**Background**

University laboratories and technology shows want a full-size bipedal humanoid robot: something that walks, reaches and handles objects in rooms built for people. A laboratory's own technicians will run it, swap its battery and take out a faulty joint with hand tools. The maker is a small precision machining firm with a plastics printing room. It can't cut gears or wind motors, and there is no money for moulds or casting patterns.

**Goals**

- Stand 1.70 m tall and weigh 55 kg with its battery.
- Walk on level indoor floors at 1.5 m/s.
- Carry 2 kg in each hand with the arm stretched out level. The fingertips should reach at least 600 mm from the shoulder.
- Run for two hours on one battery at a mean draw of 240 W. One person swaps the battery without removing any body panel.
- Carry its own computers, and sensors that see the way ahead.
- Let a technician take out one joint drive without pulling new cable through the limb.

**Constraints**

- 50 robots a year.
- With the arms hanging, no wider than 600 mm, so that it passes laboratory doors beside an operator's hand.
- 48 V supply, to suit the laboratories' chargers.
- It must hang from a hoist by 8 mm shackles while it is being tested.
- A stop button on the body must make the robot lower itself first. Power to the drives must be off within 2 seconds, even if a computer has failed.
- No cable may show outside the body, where it could catch.
- Dry indoor use, with people close by.
- Works cost of no more than 70,000 euros each, bought parts included.

The designer's answer:

## What the body has to carry

With 2 kg in each hand the robot weighs 59 kg, or 579 N.

- **Knee, on one leg bent by 60°:** the knee stands 200 mm ahead of the load line, so it needs 579 × 0.2 = 116 N m for a moment.
- **Ankle, on the tip of one foot:** 579 × 0.16 = 93 N m.
- **Shoulder, arm level:** the load acts 552 mm out and takes 10.8 N m. The arm and hand add about 11, which makes 22 N m.
- **Elbow:** 5.9 N m for the load and about 2.5 for forearm and hand.

Speed matters as much. At 1.5 m/s the swinging knee bends about 60° in 0.2 s, which peaks near 470°/s.

## Thirty-seven axes, five sizes of large drive

Each leg has six axes, each arm five, each hand six, the neck two and the waist one. A drive designed for each joint would be lightest, but at 50 robots a year every size costs its own fixtures and spares. The cost aim therefore settles on five sizes for the 23 large joints, 64 to 118 mm across. The same unit serves left and right.

Motors, reducers and bearings are bought. The shop turns the housings, shafts and caps from 7075 aluminium. Each drive is hollow, with one encoder for the rotor and one for the output, both read by the driver board under the rear cap.

Arms, waist, hip roll and hip yaw use strain wave reducers, 80, 100 or 120 to 1. Hip pitch and knee share one motor of 2.4 N m and 3,300 rpm, with two compound planetary gear sets:

| Joint | Ratio | Speed | Rated / peak |
|---|---|---|---|
| Hip pitch | 58 | 340°/s | 118 / 250 N m |
| Knee | 38 | 520°/s | 66 / 186 N m |

The hip's gear set in the knee would stop at 340°/s, short of the 470 that walking needs.

## Hips that fit between the legs

A level hip pitch axis is the obvious layout. From the hip's centre inward it needs 61 mm to the output, 70.5 for the drive and 28 for the cable coupling. That puts the hips 319 mm apart, and the body would sway further at each step. Sloping the axis by 40° lets the two drives lean together like the sides of a roof, with the hips 256 apart.

The price is bending in the hip bracket, because the leg's fore-and-aft moment no longer lies along the drive's axis. A rib 7.5 mm high behind the bracket's plate carries it, and two of the roll drive's six M5 screws pass through that rib.

Hip roll, shoulder roll and elbow sit in forks, with a second bearing opposite the output.

## Knee drive in the thigh

A drive on the knee axis would need no linkage. But its bought parts alone weigh 2.3 kg, and their inertia about the hip would be 2.3 × 0.4² = 0.37 kg m². Placed 212 mm below the hip it is 0.10. So a crank of 36 mm and a link 188 mm long work the shank one to one.

The link's lever is 36 mm at mid-bend but only 15.2 at both ends of travel. There the peak torque gives 186 / 0.0152 = 12.2 kN. The link is 21 × 9 mm in 7075 and buckles near 25 kN if taken as straight. It has a 4 mm step, so it wants a load test.

The link pulls outside the knee, so the outer needle bearing takes 12.2 × 51 / 26.6 = 23 kN against a static rating of 38.

## Two drives share each ankle

One drive for each ankle axis would give pitch only 54 N m, and it needs 93. Instead both drives lie in the calf and work the heel through rods. Moving together they pitch the foot, and moving opposed they roll it. Each crank of 25 mm gives 54 / 0.025 = 2,160 N. On a heel arm of 23 mm the two make 99 N m in pitch. This holds near a level foot. The 6 N m in hand leave out the extra load of a step, so push-off has still to be worked out.

## Frame, skin and hands

The frames are milled from 7075 and anodised. At 50 a year, casting patterns would not pay. The leg's link pins and axles are hardened steel.

The skins are doubly curved shells, mostly 2.2 mm thick. Moulding would need a tool for each of several dozen shapes, so all but the smoked resin visor are sintered from PA12 powder and painted. Long screw posts and inner ribs then need no extra tooling. Grilles and finger links are laser-cut.

Each finger has a bought 110 N linear actuator in the palm. At a lever of 6 mm it turns the knuckle with 0.66 N m, and a link curls the outer joint. The wrist is bolted.

## Power and cables

The pack holds 48 V × 10 Ah = 480 Wh. It slides in from the back on to a plug-in dock and is held by two M5 screws, reached through holes in its own door.

Flat trunk cables run through the hollow drives, 8.5 × 3.6 mm in a leg and 6 × 2.5 in an arm. An unbroken trunk would have to be drawn out of the whole limb to free one drive. The trunks are therefore made in lengths, joined by couplings slim enough for the cable tubes, and most drives come off with the length that feeds them.

The stop button has two contacts. Each tells the motion computer to crouch, and each cuts one of two transistor banks in series one second later, whatever the computer does. The drives have no brakes, so the crouch has to come first.

## Order of assembly

1. Build and close the drives.
2. Hang the pelvis under the waist drive and build the torso on it, mating the couplings in both before their shells go on. Then add neck and head.
3. Press the fork bearings on to the bare shoulder, elbow and hip brackets, with an anvil behind each journal. Once a drive is in, no anvil can reach.
4. Build the arms and legs aside. Add the roll drives, close the limbs round them, and mate the remaining couplings.
5. Fit the last shells and run every axis on the hoist.

## Check against the brief

- **Height:** met, 1,698 mm.
- **Mass:** not shown. The reckoned mass is 55 kg, with nothing in hand. The lead guards and the thigh couplings add about 13 g, and two pockets in the head's shelf save 23. The elastic sleeves come on top, so what they weigh beyond the 10 g left must be saved elsewhere. Weigh the first build, and mill any excess off the frames.
- **Walking speed:** to be tested. The knee's 520°/s at 48 V covers its 470, but not below 48 × 470 / 520 = 43 V, which 13 cells reach before they are empty. Its gear set or the cut-off voltage must change, and the speed the hip needs be set against its 340°/s. Hip roll carries about 74 N m for half of each stride when loaded, some 52 as a root mean square. With 100 to 1 the drive would be rated 50, so all five of this size have a 120 to 1 gear set, for 50 × 120 / 100 = 60 N m. That costs speed, 133°/s instead of 160, which is to be tested in walking, and the drive's temperature with it.
- **2 kg a hand:** met at the shoulder (22 of 31 N m rated) and elbow (about 8.4 of 10). The grip is to be tested: an estimated 5 N at each straight fingertip only just equals the load, so objects must be held with curled fingers.
- **Reach:** met, 662 mm at the little finger and 669 at the middle one.
- **Two hours:** not shown. A new, full pack gives just 480 / 240 = 2.0 h, with no reserve for ageing. Computers, sensors and fans take about 94 W of that. The draw while walking is to be tested. For two hours at 80% capacity the pack needs 480 / 0.8 = 600 Wh when new, so denser cells that still give 60 A.
- **Battery swap:** met, two screws and no separate panel.
- **Computing and sight:** two computers, a depth camera and a lidar are fitted. The view through the visor is to be tested.
- **Drive removal:** met by the couplings: 9 × 5 mm passes a leg's 13 mm tube, and 6.5 mm an arm's 7. Without the one in front of the thigh, the hip yaw drive's trunk would have to be drawn back out of its tube. The knee drive's branch belongs to the same length, and is unplugged at the knee drive. To be tested.
- **Width:** met, 528 mm over the elbow caps.
- **48 V:** met, 13 cells × 3.7 = 48 V. Full, they stand at 13 × 4.2 = 54.6 V, so the buyer must be asked whether the chargers suit that.
- **Hoist:** met. Two eyes of 10.5 mm are part of the torso's side plates. The whole load on one eye gives 579 / 63 mm² = 9 MPa. Even pulled level sideways it bends with 579 × 28 / 126 mm³ = 129 MPa, against some 500 for 7075-T6.
- **Stop:** one second by design. With the motion computer dead nothing else would crouch the robot and it would fall, so the leg drivers hold a stored crouch of 0.8 s. They start it when no fresh command has come for 20 ms, so it ends 0.82 s after the failure. If that comes later than 0.18 s after the button, the power goes first, so the delay must grow to 1 + 0.82 = 1.82 s. That crouch can't balance, so it is to be tested on the hoist from mid-step too, with the motion computer failed on purpose.
- **No cable outside:** missed in part. Most leads stay within the body's outline. In front of the knee a hooked foot on the thigh's trim covers the lead, and at the rear of the upper ankle drive, where the inner calf shell is cut away, a cup on that shell does. Short lengths can still be seen between neck and chin, and at the root of each thumb. Elastic sleeves must cover these, and have to be shaped and tried over the joints' whole travel.
- **Cost:** not costed, nor are the shop's hours for 50 a year. Both must be reckoned before release. Five drive sizes, pieces shared between left and right, and the absence of moulds, brakes and torque sensors serve it.
- **Dry rooms, people close by:** dry rooms ask for no seals against water. Safety isn't shown: falls and fingers caught in joints need a risk assessment to ISO 12100.

Weak spots, all open:

- At the 330 N m that hip pitch could give, the worst M5 screw behind the roll drive is estimated at 13.5 kN against a proof load of 13.8. Sunk M6 heads would leave 0.8 mm of the bracket's 7 mm plate, so the driver stops at 250 N m instead, for 13.5 × 250 / 330 = 10.2 kN. That about equals the usual preload, 0.75 × 13.8 = 10.3 kN, so gaping and fatigue remain to be calculated. With the load line 200 mm off the hip, one leg needs 579 × 0.2 = 116 N m. Whether 250 also catches a stumble is to be tested on the hoist.
- The arm driver's transistors may pass their 150 °C limit. Estimates differ widely, so they are measured on the first build. This driver works the ankles too, so at 125 °C it has the motion computer lower arms and body. Whether the last 25 °C leave time for that is measured as well.
- The shoe's collar meets the calf shells at about 48° of ankle pitch with the toes down, and a rod end meets the shank's frame at about 46° with them up. At 60° down and full roll the heel would also ask 23 × sin 60° + 15 × sin 20° = 25 mm of a 25 mm crank, which is its dead centre. The controller therefore stops the pitch at 45° down and 42° up, where the stride needs 20 and 38. With the foot rolled by 8° the shoe's heel meets the shank's frame at about 41° down already, so the controller must stop the pitch earlier as the foot rolls. Full roll is there only near a level foot.
- Limbs can touch at the corners of their combined ranges, and the controller must keep them out, by limits not yet worked out.
- A link on a leg drive's output may need a touch of the reamer.
- Some rims of the hip cowls and outer calf shells run out thin, and must be thickened.

Open, and not yet in the model that follows:

- **Holding up its release:** trials of the stored crouch, of a stumble with hip pitch held to 250 N m and of the driver heat, elastic sleeves and their weight, denser cells, the knee's speed on a low pack, the longer stop delay, thicker rims, the sums for push-off, hip speed and the screws behind the roll drive, the limits that keep limbs apart, the chargers' voltage, costing and risk assessment.

design.py (build123d, millimetres) builds the pieces and their assembly, and ends with product, the parts list, where each made piece names the folder of its shop programs. Its other words: bodies: what moves as one, the first standing still; joins: how the copies of a body hold; joints: a tree, each at 0 in the pose drawn; loops: pins that close a linkage; couples: gears, screws, belts and cables; cables: drawn only; order: each copy with the way it comes from, and how far; show: about six seconds of the product at work; yearly: how many are made in a year; spec: the ratings, loads, sizes and flows of such a product; drives: what moves each axis; tools: tool points with their payload; balances: it walks, flies, swims or balances; tolerances: datums, sizes and fits that matter, by piece. Part 1 of 5:

FILE: design.py
"""Walking humanoid, 1.70 m and 55 kg. Link frames: X forward, Y to the robot's left, Z up, standing with the arms down.
Limb pieces are drawn for the left side; the right side takes the same piece turned, or its mirror image."""
import math
from bisect import bisect
from contextlib import contextmanager
from functools import cache, reduce
from itertools import accumulate, groupby
from types import SimpleNamespace

from build123d import *


# ---- Skeleton
ANKLE_HEIGHT, SHANK, THIGH, WAIST_Z, NECK_Z = 90, 395, 400, 180, 430
HIP_Y, HIP_CANT, HIP_OFFSET = 128, 40, 18  # the pitch axis slopes down and out, and passes above the roll axis
TRUNK_X, SHOULDER_Y, SHOULDER_Z = -15, 216, 290
UPPER_ARM = 252
ANKLE_DROP = 17  # the ankle's roll axis lies under its pitch axis

LEAN, HIP_HEIGHT = 37, 590.6
POSE = {"waist": 7, "neck yaw": -6, "neck pitch": -27, "shoulder pitch": (59, -54), "shoulder roll": (-5, 25), "arm twist": (-14, -1), "elbow": (-35, -110), "forearm twist": (12, 0),
        "hip pitch": (-127, 28), "hip roll": (-47, 13), "hip yaw": (-24, 28), "knee": (112, 6), "ankle pitch": (11, -2), "ankle roll": (-7, 8),
        "index finger": (10, 6), "middle finger": (10, 8), "ring finger": (13, 18), "little finger": (16, 22), "thumb swing": (35, 55), "thumb bend": (5, 5)}
RANGES = {"waist": (-90, 90), "neck yaw": (-60, 60), "neck pitch": (-30, 15), "shoulder pitch": (-170, 90), "shoulder roll": (-10, 130), "arm twist": (-90, 90), "elbow": (-120, 0), "forearm twist": (-90, 90),
          "hip pitch": (-135, 40), "hip roll": (-52, 55), "hip yaw": (-50, 60), "knee": (0, 130), "ankle pitch": (-42, 45), "ankle roll": (-20, 20), "finger": (0, 85), "thumb swing": (0, 80), "thumb bend": (0, 50)}

# ---- Skins. Rows: height, back, front, half width, fullness of the front and of the back (2: ellipse, 6: nearly square)
WALL, SEAM = 2.2, 0.3  # of the printed shells; half the gap between two of them
HEAD = [(-38, 60, 80, 10, 2, 2), (-33, 46, 89, 21, 2, 2), (-20, 28, 95, 32, 2, 2), (5, -4, 103, 47, 2, 2.2), (35, -36, 110, 60, 2, 2.3), (70, -52, 114, 69, 2, 2.3), (105, -62, 113, 75, 2, 2.3),
        (135, -66, 106, 74, 2, 2.2), (165, -56, 88, 64, 2, 2.1), (186, -36, 63, 46, 2, 2), (198, -13, 39, 25, 2, 2), (203, 6, 20, 7, 2, 2)]
TORSO = [(10, -76, 76, 100, 2.8, 3.5), (40, -82, 82, 112, 2.9, 3.5), (110, -94, 86, 126, 2.8, 3.8), (180, -100, 90, 140, 2.7, 3.8), (250, -103, 92, 152, 2.7, 3.8), (300, -101, 84, 157, 2.9, 3.8),
         (340, -93, 67, 153, 3.2, 3.6), (365, -80, 45, 136, 3, 3.2), (378, -66, 30, 98, 2.5, 2.5), (385, -53, 21, 54, 2.1, 2.1), (395, -46, 16, 31, 2, 2)]
UPPER_WAIST = [(0.6, -66, 66, 70, 2.2, 2.2), (18, -68, 67, 74, 2.3, 2.3), (50, -74, 74, 90, 2.6, 2.9), (100, -88, 80, 112, 3, 3.4)]
PELVIS = [(-10, -56, 56, 62, 3.4, 3.4), (15, -76, 76, 112, 4, 4), (55, -82, 82, 141, 4.4, 4.4), (95, -81, 81, 140, 2.6, 2.6), (125, -80, 80, 120, 2.5, 2.5), (150, -76, 76, 95, 2.4, 2.4), (168, -68, 68, 75, 2.2, 2.2), (179.4, -66, 66, 70, 2.2, 2.2)]
THIGH_SKIN = [(-394, -20, 54, 41, 3, 4), (-340, -38, 62, 47, 3, 5), (-280, -60, 71, 52.5, 3, 5), (-220, -74, 77, 56, 3.3, 4.4), (-160, -78, 78, 57, 3.2, 4), (-100, -73, 72, 56, 3, 4), (-60, -64, 63, 53, 3, 4)]
CALF = [(-345, -34, 23, 30, 3, 5), (-280, -37, 31, 34, 2.8, 5), (-220, -40, 46, 41, 3.2, 5), (-165, -46, 60, 46.5, 3.8, 5), (-100, -52, 63, 46.5, 2.8, 5), (-50, -36, 61, 43, 2.8, 4.5), (-10, -14, 56, 41, 3, 4)]
SHOULDER_SKIN = [(-82, -35.5, 35.5, 35.5, 2, 2), (-70, -41, 41, 37, 2.2, 2.2), (-50, -52, 52, 41.5, 3.2, 3.2), (-25, -54, 54, 46, 4, 4), (0, -54, 54, 47.5, 4.4, 4.4), (14, -54, 54, 45.4, 4.4, 4.4), (28, -52, 52, 38.4, 4.4, 4.4),
                 (39, -48, 48, 27, 4.2, 4.2), (45, -43, 43, 15, 4, 4), (47, -38, 38, 7, 4, 4)]  # deep enough to take the roll drive lengthwise
ARM_SKIN = [(-282, -6, 6, 43, 5, 5), (-274, -20, 20, 45.5, 6, 6), (-252, -31, 31, 46.5, 6, 6), (-218, -32, 32, 46.5, 4.6, 4.6), (-188, -34, 34, 40.5, 2.7, 2.7), (-150, -35.5, 35.5, 36, 2.05, 2.05), (-110, -35.5, 35.5, 35.5, 2, 2)]
FOREARM_SKIN = [(-244, -23, 23, 25, 2.5, 2.5), (-215, -27, 27, 27, 2.3, 2.3), (-170, -30, 30, 30, 2.1, 2.1), (-111, -32, 32, 32, 2, 2)]
PALM = [(-320, -40, 39.5, 14, 6, 6), (-298, -40.5, 39.5, 16, 5.4, 5.4), (-274, -39, 39, 17.5, 5, 5), (-250, -26, 28, 18, 3, 3), (-232, -19, 24, 17, 2.8, 2.8), (-208, -17, 17, 16, 2.6, 2.6)]
TOE_CAP = [(-78, -70, 160, 60, 3, 4), (-66, -70, 154, 55, 3.2, 4), (-50, -70, 134, 48, 3.8, 4), (-30, -70, 100, 41, 4.5, 4), (-12, -70, 63, 36, 5, 4)]  # of which the front is used
HEEL = [(-78, -88, 88, 46, 4, 3.6), (-45, -80, 80, 45, 4.5, 3.6), (-15, -71, 66, 43, 4.5, 3.6), (6, -66, 54, 41.5, 4.5, 3.6), (30, -63, 44, 39, 4, 3.4)]
# The hip cowl runs along the hip pitch axis, from the pelvis outward. Rows: place, bottom, top, half depth, fullness
HIP_SKIN = [(-50, -46, 80, 61, 2.4, 2.6), (-30, -52, 74, 62, 3, 3), (0, -55, 59, 61, 3.8, 3.8), (25, -49, 50, 59, 4, 4), (41, -33, 33, 54, 4, 4), (49, -18, 18, 46, 4, 4), (52, -7, 7, 36, 4, 4)]

# ---- Screws. Thread: pitch, clearance hole, counterbore, head diameter, key
THREADS = {2: (0.4, 2.4, 4.4, 3.8, 1.5), 2.5: (0.45, 2.9, 5, 4.5, 2), 3: (0.5, 3.4, 6, 5.5, 2.5), 4: (0.7, 4.5, 7.6, 7, 3), 5: (0.8, 5.5, 9.2, 8.5, 4), 6: (1, 6.6, 10.6, 10, 5), 10: (1.5, 11, 17, 16, 8)}
LENGTHS = (4, 5, 6, 8, 10, 12, 16, 20, 25, 30, 35, 40, 45, 50)
LEG_CABLE, LEG_CABLE_WIDE, ARM_CABLE, ARM_CABLE_WIDE, CABLE_ROOM = 3.6, 8.5, 2.5, 6, 1  # thickness and width of the flat trunk cables, and what their ways add to both
PLAY, TIGHT, LEAD_IN = 0.04, 0.02, 0.3  # on the diameter of a pilot and of a press fit; chamfer of seats and spigots
BOND, SNUG = 0.03, 0.01  # on the diameter of a seat that takes retaining compound, and of the light press on a thin bearing ring
SET_SCREW = (4, 6)
CIRCLIPS, CIRCLIP_THICK, CIRCLIP_GROOVE = {10: (9.6, 1.8), 16: (15.2, 2.2)}, 1, 1.1  # DIN 471, by shaft: the groove's diameter and the ring's width


# ---- Joint modules. The output face is z = 0, the module lies below it. All that is inside
def module(**sizes):
    m = SimpleNamespace(**{"kind": sizes["name"], "teeth": None, "mount": sizes["tie"], **sizes})  # mount: the thread of the six screws that hold it by its rear
    m.planetary, m.large = bool(m.teeth), m.stator > 70
    m.mesh = -m.ring - m.cup  # where the circular spline or fixed ring gear begins
    m.front = m.mesh - m.spline  # the motor housing's front face
    m.wall = m.front - SPIGOT  # the housing's floor and the rotor's bearing sleeve begin here
    m.room = m.wall - FLOOR  # the motor's room begins here
    m.sleeve_end = m.wall - m.sleeve
    m.stack_top = m.room - 1 - (m.winding - m.stack) / 2
    m.board = m.room - m.winding - 2  # the driver board's face toward the motor
    m.deck = m.board - BOARD_THICK  # and its face toward the cap
    m.end = m.board - 3  # the motor housing's rear face
    m.length = -m.end + m.tie + 2
    m.cap_hole = CAP_HOLE + (4 if m.tube > 10 else 0)
    m.magnet = m.tube + (4 if m.tube < 10 else 5)  # the output encoder ring's outside
    m.seal = (m.tube, m.tube + 4, 3)  # the lip seal between rotor shaft and cable tube
    m.hub = m.seal[1] + 3  # the rotor shaft's spigot for its encoder ring
    m.plug = XT60 if m.large else PICO_LOCK
    m.mouth = m.stator / 2 - 3.7 - m.plug.deep  # the supply socket opens here, toward the middle
    if m.planetary:  # the sun drives stepped planets, which roll in the fixed ring and turn a slightly smaller output ring
        sun, planet, stepped = m.teeth
        fixed, moving = sun + 2 * planet, sun + planet + stepped
        m.pitch, m.out_pitch, m.first_ratio = m.tooth * fixed, m.tooth * moving, 1 + fixed / sun
        m.ratio = round(m.first_ratio / (1 - fixed * stepped / (planet * moving)), 1)
        m.split = (m.wall - m.ring - m.boss) / 2  # between the two rows of teeth
        m.gear = f"compound planetary gear set, module {m.tooth}, sun {sun}, {m.planets} stepped planets {planet}/{stepped}, rings {fixed}/{moving}, case-hardened, {m.ratio:g} to 1, {m.peak} N m peak"
    return m


SPIGOT, PILOT_DEPTH, FLOOR, CAP_PILOT, CAP_HOLE = 1.5, 2.5, 6, 24, 16
BOARD_THICK, BOARD_ROOM, BOARD_PAD, BOARD_KEY, KEY_ANGLE = 1.6, 2.2, 0.4, 4, 120  # BOARD_ROOM: from the driver to the winding
O_RING, O_RING_WIDE, O_RING_DEEP = 0.6, 0.85, 0.45  # the cord, and its recess round each of the three spigots of the gear's room
SUN_FLATS = 17.6  # across the two flats that drive the sun gear of a leg module
ENCODER_GAP, PEG = 1.3, 3  # from the driver to either encoder ring; height of the dowel that clocks a link on its flange
PICO_LOCK = SimpleNamespace(name="Supply", sold_as="Pico-Lock 2.0 connector, 6 ways, 6.5 A each", wide=17.2, deep=7.6, high=2, grip=3, nose=4, grams=0.4)
XT60 = SimpleNamespace(name="Leg supply", sold_as="XT60PW connector, 30 A, 60 A peak", wide=15.5, deep=18.5, high=8.2, grip=8, nose=7, grams=3.5)
JST_GH = SimpleNamespace(name="CAN", sold_as="JST GH connector, 2 ways, side entry", wide=5.8, deep=4.1, high=4.2, grip=2, nose=3, grams=0.1)
USB_C = SimpleNamespace(name="Camera", sold_as="USB-C plug, slim hood 10 x 5", wide=11, high=5, grip=12, nose=6.5, grams=1.5)
USB_C_MOUTH = (8.34, 2.56)  # of a USB Type-C receptacle; its spring fingers grip the plug, which is drawn over them
JST_SH = SimpleNamespace(name="Lidar", sold_as="JST SH friction-lock plug, 6 ways: Ethernet and 12 V", wide=8, high=3, grip=3, nose=3, grams=0.2)
# In-line couplings between the lengths of a trunk. Each passes the cable tubes and ways of its limb
ARM_COUPLING = SimpleNamespace(name="Arm coupling", sold_as="keyed, latching in-line connector 6.5 round, two 15 A contacts and a CAN pair", wide=6.5, high=6.5, corner=3.2, long=18, grams=0.8)
LEG_COUPLING = SimpleNamespace(name="Leg coupling", sold_as="keyed, latching in-line connector 9 x 5, two 30 A contacts and a CAN pair", wide=9, high=5, corner=2, long=24, grams=1.6)
CAN_MOUTH = (18.5, 13)  # on the leg driver, beside the supply plug
ARM = module(name="Arm", od=64, pcd=57, tie=3, ring=10, race=44, pilot=20, out_pcd=32, out=4, seat=50, cup=18.5, spline=6, pitch=35.6, boss_bore=11, boss_pcd=17, boss_screw=3, boss_pin=(2.5, 8), boss=2.5, tube=8, bearing=(12, 18, 4), sleeve=15,
             stator=50, stack=8, winding=16, gap=35, rotor=26, scale=29, driver="Arm driver", ratio=-80, rated=10, peak=30, speed=280, grams=(140, 75, 78, 33), gear_grams=(75, 18, 27),
             motor="frameless torque motor 50 x 8, bore 26, 0.25 N m, 48 V", gear="strain wave reducer, high-torque flanged cup set 14, 80 to 1, 10 N m")
SHOULDER = module(name="Shoulder", od=76, pcd=68, tie=3, ring=10, race=52, pilot=25, out_pcd=38, out=4, seat=60, cup=21, spline=6.5, pitch=43.2, boss_bore=14, boss_pcd=22, boss_screw=4, boss_pin=(3, 8), boss=3, tube=10, bearing=(15, 21, 4), sleeve=16,
                  stator=60, stack=10, winding=18, gap=43, rotor=33, scale=34, driver="Shoulder driver", ratio=-100, rated=31, peak=70, speed=190, grams=(165, 130, 135, 55), gear_grams=(130, 32, 50),
                  motor="frameless torque motor 60 x 10, bore 33, 0.5 N m, 48 V", gear="strain wave reducer, high-torque flanged cup set 17, 100 to 1, 31 N m")
HIP = module(name="Hip", od=90, pcd=81, tie=4, mount=5, ring=12, race=66, pilot=36, out_pcd=52, out=5, seat=72, cup=24, spline=9, pitch=63.5, boss_bore=20, boss_pcd=30, boss_screw=5, boss_pin=(5, 10), boss=4, tube=14, bearing=(20, 27, 4), sleeve=16,
             stator=70, stack=10, winding=19, gap=52, rotor=40, scale=34, driver="Hip driver", ratio=-120, rated=60, peak=150, speed=133, grams=(225, 255, 185, 80), gear_grams=(195, 75, 120),
             motor="frameless torque motor 70 x 10, bore 40, 0.75 N m, 48 V", gear="strain wave reducer, flanged cup set 25, 120 to 1, 67 N m")
LEG_SIZES = dict(name="Leg", od=118, pcd=109, tie=5, ring=11, race=92, pilot=50, out_pcd=70, out=6, seat=100, cup=6, spline=9, tooth=1.5, planets=5, boss_bore=20, boss_pcd=70, boss_screw=4, boss_pin=(8, 12), boss=4, tube=14, bearing=(20, 27, 4), sleeve=16,
                 stator=100, stack=15, winding=25, gap=75, rotor=62, scale=34, driver="Leg driver", grams=(310, 470, 505, 177), gear_grams=(290, 250, 32, 280),
                 motor="frameless torque motor 100 x 15, bore 62, 2.4 N m at 17 A, 3,300 rpm at 48 V")
LEG = module(**LEG_SIZES, teeth=(20, 20, 17), rated=66, peak=186, speed=520)
HIP_PITCH = module(**LEG_SIZES, kind="Hip pitch", teeth=(20, 20, 18), rated=118, peak=250, speed=340)  # the leg module with another gear set; its driver limits the peak, to spare the screws behind the roll drive
ANKLE = module(name="Ankle", od=64, pcd=57, tie=3, ring=8, race=44, pilot=20, out_pcd=32, out=3, seat=50, cup=5, spline=6, tooth=0.7, planets=4, boss_bore=11, boss_pcd=32, boss_screw=3, boss_pin=(5, 8), boss=3, tube=8, bearing=(12, 18, 4), sleeve=15,
               stator=50, stack=14, winding=22, gap=35, rotor=26, scale=29, driver="Arm driver", teeth=(22, 20, 18), rated=19, peak=54, speed=450, grams=(105, 75, 112, 49), gear_grams=(70, 45, 5, 40),
               motor="frameless torque motor 50 x 14, bore 26, 0.42 N m, 48 V")
LUG_RADIUS, LUG_ANGLES = 38, (-15, 15)  # the torque lug of an ankle module
FLUTES, FLUTE_RADIUS, FLUTE_DEPTH = 12, 4.5, 1.6


# ======== Features. Each works on the BuildPart that is open; "x", "y" or "z" names its axis, and outlines lie in the other two
def spot(axis, u, v, w):
    return Vector({"x": (w, u, v), "y": (u, w, v), "z": (u, v, w)}[axis])


def polar(radius, angle, about=(0, 0)):
    return about[0] + radius * math.cos(math.radians(angle)), about[1] + radius * math.sin(math.radians(angle))


def circle_of(d, start=30, count=6, about=(0, 0)):
    return [polar(d / 2, start + k * 360 / count, about) for k in range(count)]


def rounded(*corners):
    """An outline through corners (u, v) or (u, v, radius): for each corner, the start, middle and end of its arc."""
    out = []
    for before, here, after in zip(corners[-1:] + corners[:-1], corners, corners[1:] + corners[:1]):
        p, radius = Vector(*here[:2]), here[2] if len(here) > 2 else 0
        a, b = (Vector(*before[:2]) - p).normalized(), (Vector(*after[:2]) - p).normalized()
        half = math.acos(max(-1, min(1, a.dot(b)))) / 2
        run = radius / math.tan(half)
        out.append((p + a * run, p + (a + b).normalized() * (radius / math.sin(half) - radius), p + b * run) if radius else (p,))
    return out


def wrapped(*circles):
    """An outline stretched anticlockwise round circles (u, v, radius); a negative radius makes a hollow, 0 a corner."""
    normals, out = [], []
    for a, b in zip(circles, circles[1:] + circles[:1]):
        normals.append(math.degrees(math.atan2(b[1] - a[1], b[0] - a[0]) - math.acos((a[2] - b[2]) / math.dist(a[:2], b[:2]))))
    for (u, v, radius), start, end in zip(circles, normals[-1:] + normals[:-1], normals):
        sweep = (end - start) % 360 if radius > 0 else -((start - end) % 360)
        out.append(tuple(Vector(*polar(radius, start + sweep * t, (u, v))) for t in ((0, 0.5, 1) if radius else (0,))))
    return out


def oblong(u0, u1, v0, v1, radius=0):
    return rounded((u0, v0, radius), (u1, v0, radius), (u1, v1, radius), (u0, v1, radius))


def both_sides(*corners):
    """A rounded outline from its half at positive u, listed upward."""
    return rounded(*corners, *((-c[0], *c[1:]) for c in corners[::-1] if c[0]))


def keyhole(radius, *tongues, fillet=6):
    """A disc with parallel-sided tongues (angle, half width, reach), listed anticlockwise."""
    circles = []
    for angle, half, reach in tongues:
        root = math.sqrt((radius + fillet + 0.2) ** 2 - (half + fillet) ** 2)
        for along, across, r in ((root, -half - fillet, -fillet), (reach, -half, 0), (reach, half, 0), (root, half + fillet, -fillet)):
            circles.append((*polar(across, angle + 90, polar(along, angle)), r))
        circles.append((0, 0, radius))
    return wrapped(*circles)


def sketch(axis, w, outline):
    arcs, edges = [[spot(axis, p.X, p.Y, w) for p in arc] for arc in outline], []
    for arc, following in zip(arcs, arcs[1:] + arcs[:1]):
        if len(arc) == 3:
            edges.append(Edge.make_three_point_arc(*arc))
        if (arc[-1] - following[0]).length > 1e-6:
            edges.append(Edge.make_line(arc[-1], following[0]))
    return Face(Wire(edges))


def prism(axis, a, b, outline):
    return Solid.extrude(sketch(axis, a, outline), spot(axis, 0, 0, b - a))


def rod(axis, a, b, d, at=(0, 0)):
    return Solid.make_cylinder(d / 2, abs(b - a), Plane(spot(axis, *at, min(a, b)), z_dir=spot(axis, 0, 0, 1)))


def block(x0, x1, y0, y1, z0, z1):
    return prism("z", z0, z1, oblong(x0, x1, y0, y1))


def pad(axis, a, b, outline, mode=Mode.ADD):
    extrude(sketch(axis, a, outline), abs(b - a), spot(axis, 0, 0, b - a).normalized(), mode=mode)


def pocket(axis, a, b, outline):
    pad(axis, a, b, outline, Mode.SUBTRACT)


def trim(axis, outline):
    pad(axis, -600, 600, outline, Mode.INTERSECT)


def boss(axis, a, b, d, spots=((0, 0),)):
    add([rod(axis, a, b, d, at) for at in spots])


def bore(axis, a, b, d, spots=((0, 0),)):
    add([rod(axis, a, b, d, at) for at in spots], mode=Mode.SUBTRACT)


def tapped(axis, a, b, thread, spots, through=False):
    """Tapped from a to b; a blind hole is drilled three pitches deeper."""
    bore(axis, a, b, thread, spots)
    if not through:
        bore(axis, b, b + math.copysign(3 * THREADS[thread][0], b - a), round(thread - THREADS[thread][0], 2), spots)


def screw_holes(axis, a, b, thread, spots, seat=None):
    """Clearance holes from a to b, counterbored from a as far as seat."""
    bore(axis, a, b, THREADS[thread][1], spots)
    if seat is not None:
        bore(axis, a, seat, THREADS[thread][2], spots)


def dowel_holes(axis, a, b, d, spots):
    """Reamed from a to b, and drilled a little deeper."""
    bore(axis, a, b, d, spots)
    bore(axis, b, b + math.copysign(2, b - a), d - 0.3, spots)


def chamfered(profile):
    """Points (radius, z) of a turned profile; a third number breaks that corner."""
    out = []
    for before, here, after in zip(profile[-1:] + profile[:-1], profile, profile[1:] + profile[:1]):
        p = Vector(*here[:2])
        out += [p + (Vector(*q[:2]) - p).normalized() * here[2] for q in (before, after)] if len(here) > 2 else [p]
    return [(round(p.X, 4), round(p.Y, 4)) for p in out]


def turned(profile):
    revolve(sketch("y", 0, rounded(*chamfered(profile))), Axis.Z)


def ring(inner, outer, z0, z1, *chamfer):
    with BuildPart() as piece:
        turned([(inner / 2, z0, *chamfer), (outer / 2, z0, *chamfer), (outer / 2, z1, *chamfer), (inner / 2, z1, *chamfer)])
    return piece.part


def mirrored(piece):
    with BuildPart() as other:
        add(piece.mirror(Plane.XZ), clean=False)
    return other.part


# ======== Lofted skins and the shells cut from them
def section(z, back, front, half, full_front, full_back):
    """The outline at height z: two half superellipses that meet at the widest line."""
    mid, edges = (back + front) / 2, []
    for deep, power in ((front - mid, full_front), (back - mid, full_back)):
        turns = [k * math.pi / 200 for k in range(201)]
        fine = [(mid + deep * (abs(math.sin(t)) ** (2 / power) if 0 < k < 200 else 0), half * math.copysign(abs(math.cos(t)) ** (2 / power), math.cos(t))) for k, t in enumerate(turns)]
        run = [0, *accumulate(math.dist(a, b) for a, b in zip(fine, fine[1:]))]
        spots = [(i := bisect(run, s := run[-1] * k / 12) - 1, (s - run[i]) / (run[i + 1] - run[i])) for k in range(1, 12)]
        points = [fine[0], *([a + (b - a) * t for a, b in zip(fine[i], fine[i + 1])] for i, t in spots), fine[-1]]
        ways = [Vector(math.copysign(run[-1] / 12, way * deep), 0, 0) for way in (1, -1)]
        edges.append(Edge.make_spline([Vector(*p, z) for p in points], ways, parameters=list(range(13)), scale=False))
    return Wire(edges)


def even(rows):
    """Rows at even steps, on curves that pass through the given ones and never overshoot them."""
    steps = [math.hypot(b[0] - a[0], max(abs(v - u) for u, v in zip(a[1:4], b[1:4]))) for a, b in zip(rows, rows[1:])]
    rates = [[(v - u) / h for u, v in zip(a, b)] for a, b, h in zip(rows, rows[1:], steps)]
    slopes = [rates[0], *([2 * p * q / (p + q) if p * q > 0 else 0 for p, q in zip(a, b)] for a, b in zip(rates, rates[1:])), rates[-1]]
    out, count = [], min(2 * len(rows), 18)
    for i in range(count):
        s, k = i * sum(steps) / (count - 1), 0
        while k < len(steps) - 1 and s > steps[k]:
            s, k = s - steps[k], k + 1
        t, h = s / steps[k], steps[k]
        out.append([(1 + 2 * t) * (1 - t) ** 2 * a + t * (1 - t) ** 2 * h * p + t * t * (3 - 2 * t) * b + t * t * (t - 1) * h * q for a, b, p, q in zip(rows[k], rows[k + 1], slopes[k], slopes[k + 1])])
    return out


def skin(rows, wall=0, shut=(False, False), at=Plane.XY):
    """A smooth solid through the rows. With a wall: the room inside it, which runs past each end that isn't shut."""
    rows = even(rows)
    if wall:
        inner = []
        for k, row in enumerate(rows):
            a, b = rows[max(k - 1, 0)], rows[min(k + 1, len(rows) - 1)]
            rises = [way * (b[i] - a[i]) / (b[0] - a[0]) for i, way in ((1, -1), (2, 1), (3, 1))]
            lift = math.sin(math.atan(sum(rises) / 3))
            back, front, half = (wall * (math.hypot(1, r) - r * lift) for r in rises)
            inner.append([row[0] + wall * lift, row[1] + back, row[2] - front, row[3] - half, *row[4:]])
        inner[0][0] = max(inner[0][0], rows[0][0] + wall) if shut[0] else min(inner[0][0], rows[0][0] - 0.5)
        inner[-1][0] = min(inner[-1][0], rows[-1][0] - wall) if shut[1] else max(inner[-1][0], rows[-1][0] + 0.5)
        rows = [inner[0], *(r for r in inner[1:-1] if inner[0][0] + 0.2 < r[0] < inner[-1][0] - 0.2), inner[-1]]
    return Solid.make_loft([at * section(*row) for row in rows])


FAR, BOSS, BOSS_FLOOR, SHELL_SCREW = 200, 9.5, 2.5, 3
LINE, LINE_DEPTH, BEAD, BEAD_HIGH, PINHOLE = 1.2, 0.7, 3, 0.9, 3  # the shells' grooves, raised edges and small holes


def less(solid, *tools):
    """The solid without the tools, one after the other; a list is a pattern of tools."""
    for tool in filter(None, tools):
        solid = largest(Compound([solid]).cut(*(tool if isinstance(tool, list) else [tool])))
    return solid


def within(solid, *regions):
    for region in regions:
        solid = largest(Compound([solid]).intersect(region))
    return solid


def joined(solid, *others):
    return largest(Compound([solid]).fuse(*others)) if others else solid


def largest(shape):
    """Chips that a cut leaves loose are dropped."""
    solids = shape.solids()
    return max(solids, key=lambda s: s.volume) if len(solids) > 1 else solids[0]


def groove(rows, region, at=Plane.XY):
    """The top layer of a skin inside the region: a tool that cuts a line or a shallow field."""
    return less(region, skin(rows, LINE_DEPTH, at=at))


def bead(rows, *regions, at=Plane.XY):
    """A layer that stands proud of a skin, inside the regions."""
    return less(within(skin(rows, -BEAD_HIGH, at=at), *regions), skin(rows, WALL / 2, at=at))


def relief(rows, region):
    """The room inside a shell with 1 mm off its wall, in the region: for a rod that swings close by."""
    return within(skin(rows, WALL - 1), region)


def cover(shell, core, fixings=(), ribs=(), openings=()):
    """A piece of shell with its ribs, recessed screw bosses and openings. Ribs and bosses end on the core, halfway through the wall.
    A fixing is (axis, the face that the boss stands on, its way outward, place)."""
    posts = [rod(axis, face, face + way * FAR, BOSS, at) for axis, face, way, at in fixings]
    holes = [rod(axis, face - way, face + way * FAR, THREADS[SHELL_SCREW][1], at).fuse(rod(axis, face + way * BOSS_FLOOR, face + way * (FAR + 1), THREADS[SHELL_SCREW][2], at)) for axis, face, way, at in fixings]
    with BuildPart() as piece:
        add(less(joined(shell, *(within(core, r) for r in (*ribs, *posts))), holes, *openings), clean=False)
    return piece.part


def side_of(axis, start, way=1):
    """All that lies beyond start along that axis."""
    return prism(axis, start, start + way * 700, oblong(-700, 700, -700, 700))


# ======== Standard parts
@cache
def make_screw(thread, length):
    """ISO 4762."""
    with BuildPart() as screw:
        boss("z", 0, thread, THREADS[thread][3])
        boss("z", -length, 0, thread)
        pocket("z", thread * 0.45, thread, rounded(*circle_of(THREADS[thread][4] / math.cos(math.radians(30)))))
    return screw.part


def make_button_screw(thread, length):
    """ISO 7380."""
    with BuildPart() as screw:
        turned([(0, -length), (thread / 2, -length, 0.5), (thread / 2, 0), (0.95 * thread, 0), (0.95 * thread, 0.08 * thread), (0.75 * thread, 0.32 * thread), (0.4 * thread, 0.55 * thread), (0, 0.55 * thread)])
        pocket("z", 0.2 * thread, thread, rounded(*circle_of(0.6 * thread / math.cos(math.radians(30)))))
    return screw.part


def make_set_screw(thread, length):
    """ISO 4026; origin on its top face."""
    with BuildPart() as screw:
        turned([(0, -length), (thread / 2, -length, 0.5), (thread / 2, 0), (0, 0)])
        pocket("z", -2.3, 0, rounded(*circle_of(0.5 * thread / math.cos(math.radians(30)))))
    return screw.part


def make_thin_nut(thread, across):
    """ISO 4035."""
    with BuildPart() as nut:
        pad("z", 0, thread / 2, rounded(*circle_of(across / math.cos(math.radians(30)), 0)))
        bore("z", 0, thread, thread)
    return nut.part


def make_circlip(shaft):
    """DIN 471, as it sits in its groove."""
    groove, wide = CIRCLIPS[shaft]
    with BuildPart() as clip:
        boss("z", 0, CIRCLIP_THICK, groove + 2 * wide - 0.7, [(0, 0.35)])
        pad("z", 0, CIRCLIP_THICK, oblong(-4.2, 4.2, -groove / 2 - wide - 1.2, -3, 1.5))
        bore("z", 0, CIRCLIP_THICK, groove)
        pocket("z", 0, CIRCLIP_THICK, oblong(-1.2, 1.2, -groove, 0))
        bore("z", 0, CIRCLIP_THICK, 1.5, [(way * 2.7, -groove / 2 - 1.3) for way in (1, -1)])
    return clip.part


def make_o_ring(inside):
    with BuildPart() as seal:
        Torus((inside + O_RING) / 2, O_RING / 2)
    return seal.part


def make_shaft_seal(sizes):
    """It stands on z = 0, with its lip toward the grease."""
    r, outside, wide = sizes[0] / 2, sizes[1] / 2, sizes[2]
    with BuildPart() as seal:
        turned([(r + 0.5, 0), (outside, 0), (outside, wide, LEAD_IN), (outside - 0.8, wide), (outside - 0.8, 1), (r + 0.8, 1), (r + 0.4, wide - 0.4), (r - 0.1, wide - 0.6)])
    return seal.part


def make_bearing_ring(sizes, outer):
    """One ring of a sealed ball bearing (bore, outside, width) that stands on z = 0."""
    inside, outside, width = sizes
    middle = (inside + outside) / 2
    return ring(middle + 0.1, outside, 0, width, 0.2) if outer else ring(inside, middle - 0.1, 0, width, 0.2)


def make_socket(kind):
    """It lies on a board, with its mouth at the origin, open toward -X. One corner of the mouth is the key."""
    with BuildPart() as socket:
        pad("z", 0, kind.high, oblong(0, kind.deep, -kind.wide / 2, kind.wide / 2))
        pocket("x", 0, kind.nose + 0.2, plug_nose(kind, 0))
    return socket.part


def plug_nose(kind, play):
    """Without play: the mouth that it goes into."""
    if kind is USB_C:
        wide, high = (size - 2 * play for size in USB_C_MOUTH)
        return wrapped(*((way * (wide - high) / 2, kind.high / 2, high / 2) for way in (1, -1)))
    half, low, high = 0.4 * kind.wide - play, 0.15 * kind.high + play, 0.85 * kind.high - play
    return rounded((-half, low), (half, low), (half, high - 0.3 * kind.high), (half - 0.3 * kind.high, high), (-half, high))


def make_plug(kind):
    with BuildPart() as plug:
        pad("z", 0.1, kind.high, oblong(-kind.grip, 0, -0.45 * kind.wide, 0.45 * kind.wide))
        pad("x", 0, kind.nose, plug_nose(kind, PLAY / 2))
    return plug.part


def coupling_outline(kind, wall=0):
    """With a wall: the plug's nose, whose cut corner is the key."""
    u, v = kind.wide / 2 - wall, kind.high / 2 - wall
    return rounded((-u, -v, v - 0.2), (u, -v, v - 0.2), (u, 0), (u - v, v), (-u, v, v - 0.2)) if wall else oblong(-u, u, -v, v, kind.corner)


def coupling_latch(kind, play=0):
    """The plug's barb; with play, the window that it springs into."""
    wall, at = kind.high / 2 - 0.8, 0.45 * kind.long
    pad("x", -1 - play, 1 + play, oblong(-kind.high, -wall, at - 1.5 - play, at + play) if play else rounded((-wall - 0.45, at), (-wall, at - 1.5), (0, at - 1.5), (0, at)), Mode.SUBTRACT if play else Mode.ADD)


def make_coupling_socket(kind):
    """Its lead leaves at z = 0."""
    with BuildPart() as socket:
        pad("z", 0, 0.6 * kind.long, coupling_outline(kind))
        pocket("z", 0.25 * kind.long, 0.6 * kind.long, coupling_outline(kind, 0.7))
        coupling_latch(kind, 0.1)
    return socket.part


def make_coupling_plug(kind):
    with BuildPart() as plug:
        pad("z", 0.6 * kind.long, kind.long, coupling_outline(kind))
        pad("z", 0.25 * kind.long + 0.2, 0.6 * kind.long, coupling_outline(kind, 0.7 + PLAY / 2))
        coupling_latch(kind)
    return plug.part


# ======== Joint module. Tie screws lie at 0, 60 ... degrees, mounting and output screws at 30, 90 ...
RING_PIN, RING_PINS = 5, circle_of(LEG.pcd, 75, 2)  # they pass the hip pitch torque from the output bearing into the pelvis
CARRIER_SEAT = -4.8  # the screws of an output ring gear go in from the flange's face, and bear here


def carrier_screws(m):
    return circle_of(m.boss_pcd, 0, 3 if m.planetary else 6)


def carrier_pins(m):
    """The dowels that pass the torque from the gear's output to the flange."""
    return [polar(m.boss_pcd / 2, angle) for angle in ((60, 300) if m.planetary else (30, 150, 270))]


def output_bearing_outer(m):
    with BuildPart() as race:
        turned([(m.race / 2 + 0.1, -1), (m.od / 2, -1, 0.5), (m.od / 2, -m.ring), (m.seat / 2, -m.ring), (m.seat / 2, -m.ring - SPIGOT, LEAD_IN), (m.seat / 2 - 2, -m.ring - SPIGOT), (m.seat / 2 - 2, -m.ring), (m.race / 2 + 0.1, -m.ring)])
        if m is ANKLE:
            lugs = [polar(LUG_RADIUS, a) for a in LUG_ANGLES]
            pad("z", -m.ring, -1, wrapped((*lugs[0], 5), (*lugs[1], 5), (25, 15, 2), (25, -15, 2)))
            screw_holes("z", -1, -m.ring, 4, lugs, seat=-5.2)
        if m.large:
            bore("z", -1, -m.ring, RING_PIN, RING_PINS)
        screw_holes("z", -1, -m.ring, m.tie, circle_of(m.pcd, 0), seat=-1.5 - m.tie)
        for angle in range(0, 360, 60):  # the counterbores break out at the rim, and the heads show
            if m is not ANKLE:
                pocket("z", -1, -1.5 - m.tie, wrapped((*polar(m.pcd / 2, angle), m.tie * 0.8), (*polar(m.od / 2 + 2, angle), m.tie * 0.8)))
        tapped("z", -1, -m.ring, m.tie, circle_of(m.pcd), through=True)
    return race.part


def output_bearing_inner(m):
    """The flange; the dowel at 180 degrees clocks the link."""
    with BuildPart() as flange:
        turned([(m.pilot / 2, 0, LEAD_IN), (m.race / 2 - 0.1, 0, LEAD_IN), (m.race / 2 - 0.1, -m.ring), (m.boss_bore / 2, -m.ring), (m.boss_bore / 2, -m.ring - 2, LEAD_IN), (m.tube / 2 + PLAY / 2, -m.ring - 2),
                (m.tube / 2 + PLAY / 2, -PILOT_DEPTH, LEAD_IN), (m.pilot / 2, -PILOT_DEPTH)])
        boss("z", 0, PEG, m.out - TIGHT, [(-m.out_pcd / 2, 0)])
        chamfer(flange.edges().sort_by(Axis.Z)[-1], 0.5)
        tapped("z", 0, -m.ring, m.out, circle_of(m.out_pcd), through=True)
        if m.planetary:
            screw_holes("z", 0, -m.ring, m.boss_screw, carrier_screws(m), seat=CARRIER_SEAT)
        else:
            tapped("z", -m.ring, -PILOT_DEPTH - 0.5, m.boss_screw, carrier_screws(m), through=True)
        bore("z", -m.ring, m.boss_pin[1] - m.boss - m.ring + 0.5, m.boss_pin[0], carrier_pins(m))
    return flange.part


def seal_recess(m, face, way):
    """From the seat out to the face, which lies toward way."""
    seat, floor = m.seat / 2 + PLAY / 2, face - way * O_RING_DEEP
    return [(seat, floor), (seat + O_RING_WIDE, floor), (seat + O_RING_WIDE, face)]


def gear_housing_profile(m):
    return [*seal_recess(m, -m.ring, 1), (m.od / 2, -m.ring), (m.od / 2, m.mesh), *seal_recess(m, m.mesh, -1)[::-1]]


def gear_housing(m):
    with BuildPart() as housing:
        turned(gear_housing_profile(m))
        screw_holes("z", -m.ring, m.mesh, m.tie, circle_of(m.pcd, 0))
        bore("z", -m.ring, m.mesh, 2 * FLUTE_RADIUS, circle_of(m.od + 2 * (FLUTE_RADIUS - FLUTE_DEPTH), 15, FLUTES))
    return housing.part


def gear_ring(m):
    """The circular spline or fixed ring gear; its teeth are drawn as a smooth face."""
    with BuildPart() as gear:
        inner, r = m.pitch / 2 + 0.05, m.seat / 2
        turned([(inner, m.mesh + SPIGOT), (r, m.mesh + SPIGOT, LEAD_IN), (r, m.mesh), (m.od / 2, m.mesh), (m.od / 2, m.front), (r, m.front), (r, m.wall + 0.2, LEAD_IN), (inner, m.wall + 0.2)])
        if m.planetary:
            bore("z", m.mesh + SPIGOT, m.split - 0.1, m.seat - 2.4)
        screw_holes("z", m.mesh, m.front, m.tie, circle_of(m.pcd, 0))
    return gear.part


def gear_output(m):
    """The flexspline, or the output ring gear."""
    face, hub = -m.ring, m.boss_bore / 2 + PLAY / 2
    with BuildPart() as gear:
        if m.planetary:
            r, rim, land = m.out_pitch / 2 + 0.05, m.seat / 2 - 1.5, m.race / 2 - 1.5
            turned([(hub, face, LEAD_IN), (land, face), (land, face - 2), (rim, face - 2), (rim, m.split + 0.1), (r, m.split + 0.1), (r, face - m.boss), (hub, face - m.boss)])
            tapped("z", face, face - m.boss, m.boss_screw, carrier_screws(m), through=True)
        else:
            r, b = m.pitch / 2 - 0.15, m.boss_pcd / 2 + m.boss_screw
            turned([(hub, face, LEAD_IN), (b, face), (b, face - 0.5), (r - 2, face - 0.5), (r - 0.3, face - 2.2), (r - 0.3, m.mesh + 1), (r, m.mesh), (r, m.front), (r - 0.9, m.front), (r - 0.9, face - 2.5), (r - 2.3, face - 1.1),
                    (b, face - 1.1), (b, face - m.boss), (hub, face - m.boss)])
            screw_holes("z", face, face - m.boss, m.boss_screw, carrier_screws(m))
        bore("z", face, face - m.boss, m.boss_pin[0], carrier_pins(m))
    return gear.part


def planet_carrier(m):
    """The stepped planets in their floating cage; the teeth are drawn as smooth faces."""
    sun, planet, stepped = (m.tooth * count for count in m.teeth)
    spots = circle_of(sun + planet, 0, m.planets)
    with BuildPart() as carrier:
        add(ring(sun + 3, m.out_pitch - 3, m.split - 1, m.split + 1))
        boss("z", m.wall + 0.2, m.split - 0.1, planet - 0.1, spots)
        boss("z", m.split - 0.1, -m.ring - m.boss - 0.2, stepped - 0.1, spots)
    return carrier.part


def gear_input(m):
    """The wave generator or sun gear; its hub bears on the front rotor bearing."""
    hole, hub = m.bearing[0] / 2 - 0.5, m.bearing[0] / 2 + 1
    r, top = (m.tooth * m.teeth[0] / 2 - 0.05, m.mesh) if m.planetary else (m.pitch / 2 - 1.1, m.mesh - 0.3)
    foot = m.wall + 0.3 if m.planetary else m.front + 0.3
    with BuildPart() as gear:
        turned([(hole, top), (r, top), (r, foot), (hub, foot), (hub, m.wall), (hole, m.wall, LEAD_IN)])
        if m.large:
            for way in (1, -1):
                pad("z", m.wall + LEAD_IN, top, oblong(*sorted((way * (SUN_FLATS + SNUG) / 2, way * hub)), -5, 5))
    return gear.part


def motor_housing_profile(m):
    seat, stator, recess, sleeve = m.seat / 2 + PLAY / 2, m.stator / 2 + PLAY / 2, m.stator / 2 + 1, m.bearing[1] / 2 + 2
    return [*seal_recess(m, m.front, 1), (m.od / 2, m.front, LEAD_IN), (m.od / 2, m.end, LEAD_IN), (recess, m.end, LEAD_IN), (recess, m.board), (stator, m.board, LEAD_IN), (stator, m.stack_top), (stator - 1, m.stack_top), (stator - 1, m.room),
            (sleeve, m.room, LEAD_IN), (sleeve, m.wall, LEAD_IN), (seat, m.wall)]


def board_key(m, angle, play=0):
    return wrapped(*((*polar(m.stator / 2 + reach, angle), (BOARD_KEY - play) / 2) for reach in (-1, 1.5)))


def motor_housing(m):
    with BuildPart() as housing:
        turned(motor_housing_profile(m))
        pocket("z", m.end, m.board, board_key(m, KEY_ANGLE))
        tapped("z", m.front, m.front - 3 * m.tie, m.tie, circle_of(m.pcd, 0))
        tapped("z", m.end, m.end + 3 * m.mount, m.mount, circle_of(m.pcd))
        tapped("z", m.end, m.end + 3 * m.tie, m.tie, circle_of(m.pcd, 0, 2))
    return housing.part


def bearing_sleeve_profile(m):
    """From the housing's floor down. Both rotor bearings stand against its middle, so the rotor is held both ways even when they are warm and loose.
    It is bonded into the housing, which leaves its seats their size. The rear bearing comes on the rotor shaft, and slides into retaining compound, so no press force passes its balls."""
    _, outside, width = m.bearing
    seat, rear, r = (outside - SNUG) / 2, (outside + BOND) / 2, outside / 2 + 2 - BOND / 2
    return [(seat, 0, LEAD_IN), (r, 0, LEAD_IN), (r, -FLOOR), (r + 2, -FLOOR), (r + 2, -FLOOR - 1.5), (r, -FLOOR - 1.5), (r, -m.sleeve, LEAD_IN), (rear, -m.sleeve, LEAD_IN), (rear, width - m.sleeve),
            (outside / 2 - 1, width - m.sleeve), (outside / 2 - 1, -width), (seat, -width)]


def bearing_sleeve(m):
    with BuildPart() as sleeve:
        turned(bearing_sleeve_profile(m))
    return sleeve.part


def rotor_ends(m):
    return m.stack_top - m.stack - 1, m.stack_top + 1


def rotor_shaft_profile(m):
    """Gear seat, the seat of both bearings and its shoulder, the drum and collar for the magnet ring, a spigot for the encoder ring, and in it the seal's seat."""
    hole, stem, drum = m.tube / 2 + 0.5, m.bearing[0] / 2, m.rotor / 2 - PLAY / 2
    foot, gear, back = rotor_ends(m)[0], stem - 0.5 + TIGHT / 2, m.board + 3
    top, end, seal = min(m.sleeve_end - 0.5, foot + 6), m.board + 1.5, m.seal[1] / 2
    return [(hole, m.mesh - 0.3), (gear, m.mesh - 0.3, LEAD_IN), (gear, m.wall - 0.1), (stem, m.wall - 0.6), (stem, m.sleeve_end), (stem + 1, m.sleeve_end), (stem + 1, top), (drum, top, LEAD_IN), (drum, foot),
            (drum + 1, foot), (drum + 1, back), (m.hub / 2 - PLAY / 2, back), (m.hub / 2 - PLAY / 2, end, LEAD_IN), (seal, end, LEAD_IN), (seal, end + m.seal[2]), (hole, end + m.seal[2])]


def rotor_shaft(m):
    with BuildPart() as shaft:
        turned(rotor_shaft_profile(m))
        if m.large:
            for way in (1, -1):
                pocket("z", m.wall - 0.1, m.mesh, oblong(*sorted((way * SUN_FLATS / 2, way * m.bearing[0])), -m.bearing[0], m.bearing[0]))
    return shaft.part


def stator(m):
    low, head, r = m.stack_top - m.stack, (m.winding - m.stack) / 2, m.stator / 2
    with BuildPart() as core:
        turned([(m.gap / 2, m.stack_top), (m.gap / 2 + 1.3, m.stack_top), (m.gap / 2 + 1.3, m.stack_top + head, 1), (r - 2, m.stack_top + head, 1), (r - 2, m.stack_top), (r, m.stack_top), (r, low), (r - 2, low),
                (r - 2, m.board + BOARD_ROOM, 1), (m.gap / 2 + 1.3, m.board + BOARD_ROOM, 1), (m.gap / 2 + 1.3, low), (m.gap / 2, low)])
    return core.part


def rotor(m):
    return ring(m.rotor, m.gap - 1.2, *rotor_ends(m))


def motor_encoder_ring(m):
    """A master and a nonius track on a steel disc, 0.4 from the two-track sensor under the driver."""
    return ring(m.hub, m.scale, 0, 3 - ENCODER_GAP)


def output_encoder_ring(m):
    """Two poles, across its diameter; the angle sensor on the driver lies at its rim, in 40 to 60 mT. Its plastic liner takes up the drawn tube's tolerance."""
    return ring(m.tube - 0.08, m.magnet, 0, 2, 0.2)


def tube_ends(m):
    return m.deck - ENCODER_GAP - 2, -PILOT_DEPTH - 0.5


def cable_tube(m):
    """Carries the output's angle to the rear encoder, and guards the cable from the rotor."""
    return ring(m.tube - 1, m.tube, *tube_ends(m))


def wire_holes(m):
    """On the driver board: the motor's three phases."""
    return [polar((m.gap + m.stator) / 4, angle) for angle in (90, 180, 270)]


def driver_board(m):
    """Its tab sits in the housing's notch, and keeps the angle sensors' zero."""
    r = m.stator / 2 + 0.9
    with BuildPart() as board:
        add(ring(m.tube + 1.5, 2 * r, 0, BOARD_THICK))
        pad("z", 0, BOARD_THICK, board_key(m, -KEY_ANGLE, PLAY))
        bore("z", 0, BOARD_THICK, 1.2, [polar(way * (BOARD_KEY / 2 + 0.3), 90 - KEY_ANGLE, polar(r - 0.2, -KEY_ANGLE)) for way in (1, -1)])
        bore("z", 0, BOARD_THICK, 3 if m.large else 1.75, wire_holes(m))
        if m.large:  # for the supply socket's pins
            bore("z", 0, BOARD_THICK, 2.7, [(m.mouth + m.plug.deep - 2.1, way * 3.6) for way in (1, -1)])
    return board.part


def board_pad(m):
    """As squeezed between the cap's rim and the driver: it takes up the board's tolerance, and the cap seats on the housing alone."""
    return ring(m.stator - 1, m.stator + 1.8, 0, BOARD_PAD)

def rear_cap_profile(m):
    """Its rim presses the pad on the driver board; its spigot is the pilot for a bracket."""
    rim, back, face, hole = m.stator / 2 + 1 - PLAY / 2, -m.length, m.deck - BOARD_PAD, m.cap_hole / 2
    return [(rim - 1.5, face), (rim, face, LEAD_IN), (rim, m.end), (m.od / 2, m.end), (m.od / 2, back, 0.5), (CAP_PILOT / 2 - PLAY / 2, back), (CAP_PILOT / 2 - PLAY / 2, back - 2, LEAD_IN), (hole, back - 2, LEAD_IN), (hole, back + 2.5, LEAD_IN), (rim - 1.5, back + 2.5)]


def lead_slot(hole):
    return oblong(0, CAP_PILOT / 2 + 5, -0.3 * hole, 0.3 * hole)


def rear_cap(m):
    """A window lays the supply plug open, and a slot takes its leads to the trunk."""
    through, corner = (-m.length - 2, 2.5 - m.length), THREADS[m.tie][2] / 2
    with BuildPart() as cap:
        turned(rear_cap_profile(m))
        pocket("z", *through, lead_slot(m.cap_hole))
        pocket("z", *through, oblong(CAP_PILOT / 2 + 0.5, m.mouth + m.plug.deep + 1.5 * m.large + 0.7, -9.5, 9.5, corner))
        if m.large:
            pocket("z", *through, oblong(CAP_PILOT / 2 + 0.5, CAN_MOUTH[0] + 6, -19, 19, corner))
        screw_holes("z", -m.length, m.end, m.mount, circle_of(m.pcd))
        screw_holes("z", -m.length, m.end, m.tie, circle_of(m.pcd, 0, 2), seat=m.end - 1.8)
        for angle in (0, 180):  # the heads' recesses are open to the rim
            pocket("z", -m.length, m.end - 1.8, wrapped((*polar(m.pcd / 2, angle), corner), (*polar(m.od / 2 + 5, angle), corner)))
    return cap.part


def cable_bush(hole):
    """Lines the hole of a rear cap."""
    with BuildPart() as bush:
        add(ring(hole - 1.2, hole - PLAY, 0, 4.5))
        pocket("z", 0, 4.5, lead_slot(hole))
    return bush.part


def make_bearing_sleeve_12():
    return bearing_sleeve(ARM)


def make_bearing_sleeve_15():
    return bearing_sleeve(SHOULDER)


def make_bearing_sleeve_20():
    return bearing_sleeve(HIP)


def make_arm_gear_housing():
    return gear_housing(ARM)


def make_arm_motor_housing():
    return motor_housing(ARM)


def make_arm_rotor_shaft():
    return rotor_shaft(ARM)


def make_arm_cable_tube():
    return cable_tube(ARM)


def make_arm_rear_cap():
    return rear_cap(ARM)


def make_arm_driver():
    return driver_board(ARM)


def make_shoulder_gear_housing():
    return gear_housing(SHOULDER)


def make_shoulder_motor_housing():
    return motor_housing(SHOULDER)


def make_shoulder_rotor_shaft():
    return rotor_shaft(SHOULDER)


def make_shoulder_cable_tube():
    return cable_tube(SHOULDER)


def make_shoulder_rear_cap():
    return rear_cap(SHOULDER)


def make_shoulder_driver():
    return driver_board(SHOULDER)


def make_hip_gear_housing():
    return gear_housing(HIP)


def make_hip_motor_housing():
    return motor_housing(HIP)


def make_hip_rotor_shaft():
    return rotor_shaft(HIP)


def make_hip_cable_tube():
    return cable_tube(HIP)


def make_hip_rear_cap():
    return rear_cap(HIP)


def make_hip_driver():
    return driver_board(HIP)


def make_leg_gear_housing():
    return gear_housing(LEG)


def make_leg_motor_housing():
    return motor_housing(LEG)


def make_leg_rotor_shaft():
    return rotor_shaft(LEG)


def make_leg_cable_tube():
    return cable_tube(LEG)


def make_leg_rear_cap():
    return rear_cap(LEG)


def make_leg_driver():
    return driver_board(LEG)


def make_ankle_gear_housing():
    return gear_housing(ANKLE)


def make_ankle_motor_housing():
    return motor_housing(ANKLE)


def make_ankle_rotor_shaft():
    return rotor_shaft(ANKLE)


def make_ankle_cable_tube():
    return cable_tube(ANKLE)


def make_ankle_rear_cap():
    return rear_cap(ANKLE)


# ======== Forked joints. In their own frame the module lies along X, output toward +X; a bracket holds its rear, a fork straddles both
def pivot(m, leg, cheek, bearing, cable, peg, clock=0, ribbed=()):
    """cable: the trunk's thickness and width. peg: the angle at which the flange's dowel meets the fork. ribbed: the angles of the screws that pass through a rib of the bracket."""
    half, (groove, wide) = (m.length + leg) / 2, (size + CABLE_ROOM for size in cable)
    face = Plane((half, 0, 0), (0, 1, 0), (1, 0, 0)).location
    return SimpleNamespace(m=m, leg=leg, cheek=cheek, bearing=bearing, half=half, tail=-half - 0.5, clock=clock, ribbed=ribbed, groove=groove, wide=wide, peg=peg, way=half + cheek - groove / 2,
                           module=face * Rot(0, 0, clock), flange=face * Rot(0, 0, peg - 180))


SHOULDER_PIVOT = pivot(SHOULDER, 5, 6.5, (20, 27, 4), (ARM_CABLE, ARM_CABLE_WIDE), 90)
ELBOW_PIVOT = pivot(ARM, 5, 6, (20, 27, 4), (ARM_CABLE, ARM_CABLE_WIDE), 270, 30)
HIP_PIVOT = pivot(HIP, 7, 8, (45, 58, 7), (LEG_CABLE, LEG_CABLE_WIDE), 90, 35, (125, 185))  # two screws of class 12.9 in the rib share the leg's fore-and-aft moment


def leg_screws(p):
    """The screws that hold a module on its bracket, by rows: the face that their heads are sunk in, and their places."""
    angles = [(angle + p.clock) % 360 for angle in range(30, 360, 60)]
    rows = (-p.half, [a for a in angles if a not in p.ribbed]), (p.tail - p.bearing[2], p.ribbed)
    return [(back, [polar(p.m.pcd / 2, a) for a in row]) for back, row in rows if row]


def leg_features(p):
    """On a bracket: the pilot and screws for the module's rear, and the journal of the fork's support bearing."""
    face = p.leg - p.half
    boss("x", p.tail, -p.half, p.bearing[0] + 2)
    boss("x", p.tail - p.bearing[2], p.tail, p.bearing[0])
    bore("x", face, face - 2.2, CAP_PILOT)
    bore("x", face, p.tail - p.bearing[2], min(p.bearing[0] - 4, CAP_PILOT - 4))  # the driver's plug passes
    if p.bearing[0] > CAP_PILOT:
        bore("x", p.tail, p.tail - p.bearing[2], p.bearing[0] - 8)
    for back, spots in leg_screws(p):
        screw_holes("x", back, face, p.m.mount, spots, seat=back + p.m.mount + 0.2)


def peg_spots(m, pegs=(180,), about=(0, 0)):
    return [polar(m.out_pcd / 2, angle, about) for angle in pegs]


def output_features(m, axis, face, back, seat=None, start=30, about=(0, 0), pegs=(180,)):
    """Where a link meets an output flange: pilot, cable hole, screws, and the reamed hole for the flange's dowel. The link reaches from face to back."""
    way = math.copysign(1, back - face)
    boss(axis, face, face - 2 * way, m.pilot - PLAY, [about])
    bore(axis, face - 2 * way, back, min(m.pilot - 6, 20), [about])
    screw_holes(axis, back, face, m.out, circle_of(m.out_pcd, start, about=about), seat)
    bore(axis, face, back, m.out, peg_spots(m, pegs, about))


def rear_features(m, axis, face, back, start=30, about=(0, 0)):
    """Where a link takes a module's rear: pilot, cable hole and sunk screws."""
    way = math.copysign(1, back - face)
    bore(axis, face, face + 2.2 * way, CAP_PILOT, [about])
    bore(axis, face, back, CAP_PILOT - 4, [about])
    screw_holes(axis, back, face, m.mount, circle_of(m.pcd, start, about=about), seat=back - way * (m.mount + 0.2))


def slot(p, a, b):
    """The outline of a cable way that runs along v from a to b."""
    return oblong(-p.wide / 2, p.wide / 2, min(a, b) - p.groove / 2, max(a, b) + p.groove / 2, p.groove / 2 - 0.1)


def floor_groove(p, face, middle, reach):
    """An open groove under a fork's floor, in which the cable runs from the cheek to the middle."""
    pocket("z", face - 3, middle + p.groove / 2, oblong(*sorted((0, reach)), -p.wide / 2, p.wide / 2))


def cheek_features(p, start, end, lean=0):
    """The cable leaves the module in a groove, and turns back through the cheek between start and end. lean: how far the cheek has come inward there."""
    outer = p.half + p.cheek
    output_features(p.m, "x", p.half, outer, seat=outer - p.m.out - 0.2, start=0, pegs=[p.peg])
    pocket("x", outer, outer - p.groove, slot(p, 0, start))
    pocket("x", outer, p.half - lean, slot(p, start, end))


def support_seat(p):
    bore("x", p.tail, p.tail - p.bearing[2], p.bearing[1])
    bore("x", p.tail, p.tail - p.cheek, p.bearing[1] - 2)


# ======== Shoulder
PITCH_GAP = 50  # from the shoulder's centre to the pitch drive's output
SHOULDER_FOOT, SHOULDER_NECK = 25, 43.6  # half width of the bracket's foot; outer radius of its neck
NECK_STEP, NECK_STEP_LONG = 1, 3  # the neck's rear corner is set back where the shell curves in
FORK_TOP, FORK_BOTTOM, FORK_WIDTH, SUPPORT_WIDTH = -40, -47, 24.5, 19
FORK_TIES, FORK_PINS = ([(way * y, -43.5) for way in (1, -1)] for y in (7, 14.5))
FORK_SHELL_SCREWS = [(-12, -28), (12, -28)]
FORK_WINDOW, FORK_WINDOW_END = 27, -50
TWIST_Z, FORK_CABLE = FORK_BOTTOM - ARM.length, (FORK_TOP + FORK_BOTTOM) / 2


def make_shoulder_bracket():
    p, w = SHOULDER_PIVOT, SHOULDER_FOOT
    with BuildPart() as bracket:
        boss("x", NECK_STEP_LONG - p.half, -w, 2 * SHOULDER_NECK)
        boss("x", -p.half, -w, 2 * (SHOULDER_NECK - NECK_STEP))
        pad("x", -p.half, -w, oblong(-60, -29, -w, w), Mode.INTERSECT)  # the neck hugs the module, inside the fork's shell
        boss("x", -p.half, p.leg - p.half, p.m.od + 2)
        pad("y", -PITCH_GAP, -29, rounded((-w, -w), (w, -w, w - 1), (w, w, w - 1), (-w, w)))
        bore("x", p.leg - p.half, w, p.m.od + 1.2)
        leg_features(p)
        output_features(SHOULDER, "y", -PITCH_GAP, -29, seat=-PITCH_GAP + 5.5, pegs=[0])
        pocket("y", -PITCH_GAP - 2, -30, oblong(-p.half - 4, 0, -p.wide / 2, p.wide / 2))  # the cable's way to the rear of the roll drive
    return bracket.part


def make_shoulder_fork():
    p, w = SHOULDER_PIVOT, FORK_WIDTH
    with BuildPart() as fork:
        pad("x", p.half, p.half + p.cheek, rounded((-w, FORK_BOTTOM), (w, FORK_BOTTOM), (w, w, w - 0.5), (-w, w, w - 0.5)))
        pad("z", FORK_BOTTOM, FORK_TOP, keyhole(ARM.od / 2 + 1, (0, w, p.half + p.cheek), (180, SUPPORT_WIDTH, -p.tail)))
        cheek_features(p, FORK_TOP + 6, FORK_CABLE)
        floor_groove(p, FORK_BOTTOM, FORK_CABLE, p.half + p.cheek)
        rear_features(ARM, "z", FORK_BOTTOM, FORK_TOP)
        tapped("x", p.tail, p.tail + 8, 3, FORK_TIES)
        dowel_holes("x", p.tail, p.tail + 5.5, 3, FORK_PINS)
        tapped("x", p.half + p.cheek, p.half, 3, FORK_SHELL_SCREWS, through=True)
    return fork.part


def make_shoulder_cheek():
    p, w = SHOULDER_PIVOT, SUPPORT_WIDTH
    with BuildPart() as cheek:
        pad("x", p.tail - 6, p.tail, rounded((-w, FORK_BOTTOM - 1, 3), (w, FORK_BOTTOM - 1, 3), (w, w, w - 0.5), (-w, w, w - 0.5)))
        support_seat(p)
        screw_holes("x", p.tail - 6, p.tail, 3, FORK_TIES, seat=p.tail - 2.8)
        bore("x", p.tail - 6, p.tail, 3, FORK_PINS)
        tapped("x", p.tail - 6, p.tail, 3, FORK_SHELL_SCREWS, through=True)
    return cheek.part


SHOULDER_FIXINGS = [("x", SHOULDER_PIVOT.half + SHOULDER_PIVOT.cheek, 1, at) for at in FORK_SHELL_SCREWS]


def make_shoulder_shell():
    """Front and rear are the same piece; the window between them shows the roll drive."""
    shell = less(skin(SHOULDER_SKIN), skin(SHOULDER_SKIN, WALL, (False, True)))
    window = lambda grow: prism("y", -FAR, FAR, oblong(-FORK_WINDOW - grow, FORK_WINDOW + grow, FORK_WINDOW_END - grow, FAR, 12 + grow))
    step_ = less(window(BEAD), skin(SHOULDER_SKIN, LINE_DEPTH, (False, True)))
    neck = [rod("x", 0, SHOULDER_PIVOT.half + 0.8 - short, 2 * (SHOULDER_NECK - slim) + 1.4) for short, slim in ((NECK_STEP_LONG, 0), (0, NECK_STEP))]
    return cover(less(within(shell, side_of("x", SEAM)), step_, window(0)), skin(SHOULDER_SKIN, WALL / 2, (False, True)), SHOULDER_FIXINGS, openings=neck)


# ======== Upper arm and elbow, in the elbow's frame: X outward along the elbow axis, Z up
ARM_TOP, ARM_PLATE, ARM_LEG_IN, ARM_LEG_OUT, ARM_LEG_WIDTH = UPPER_ARM + TWIST_Z, 7, 22, 27, 17
ARM_BEND = (36, 85)  # between these heights the legs lean in
ARM_TIES, ARM_PINS = ([(way * y, ARM_TOP - ARM_PLATE / 2) for way in (1, -1)] for y in (7, 13))  # the dowels carry the twist's torque into the cheek
ARM_PEGS = (90, 270)  # one for each arm
ARM_SHELL_SCREWS, ARM_GROOVE, ARM_HOLE = [(0, 96), (0, 120)], -117, (7, -128)
ELBOW_FOOT = (-34, -42)
ELBOW_EAR, ELBOW_EAR_FACE, ELBOW_CAP, ELBOW_GAP = 61, 45.5, 54, 37.3
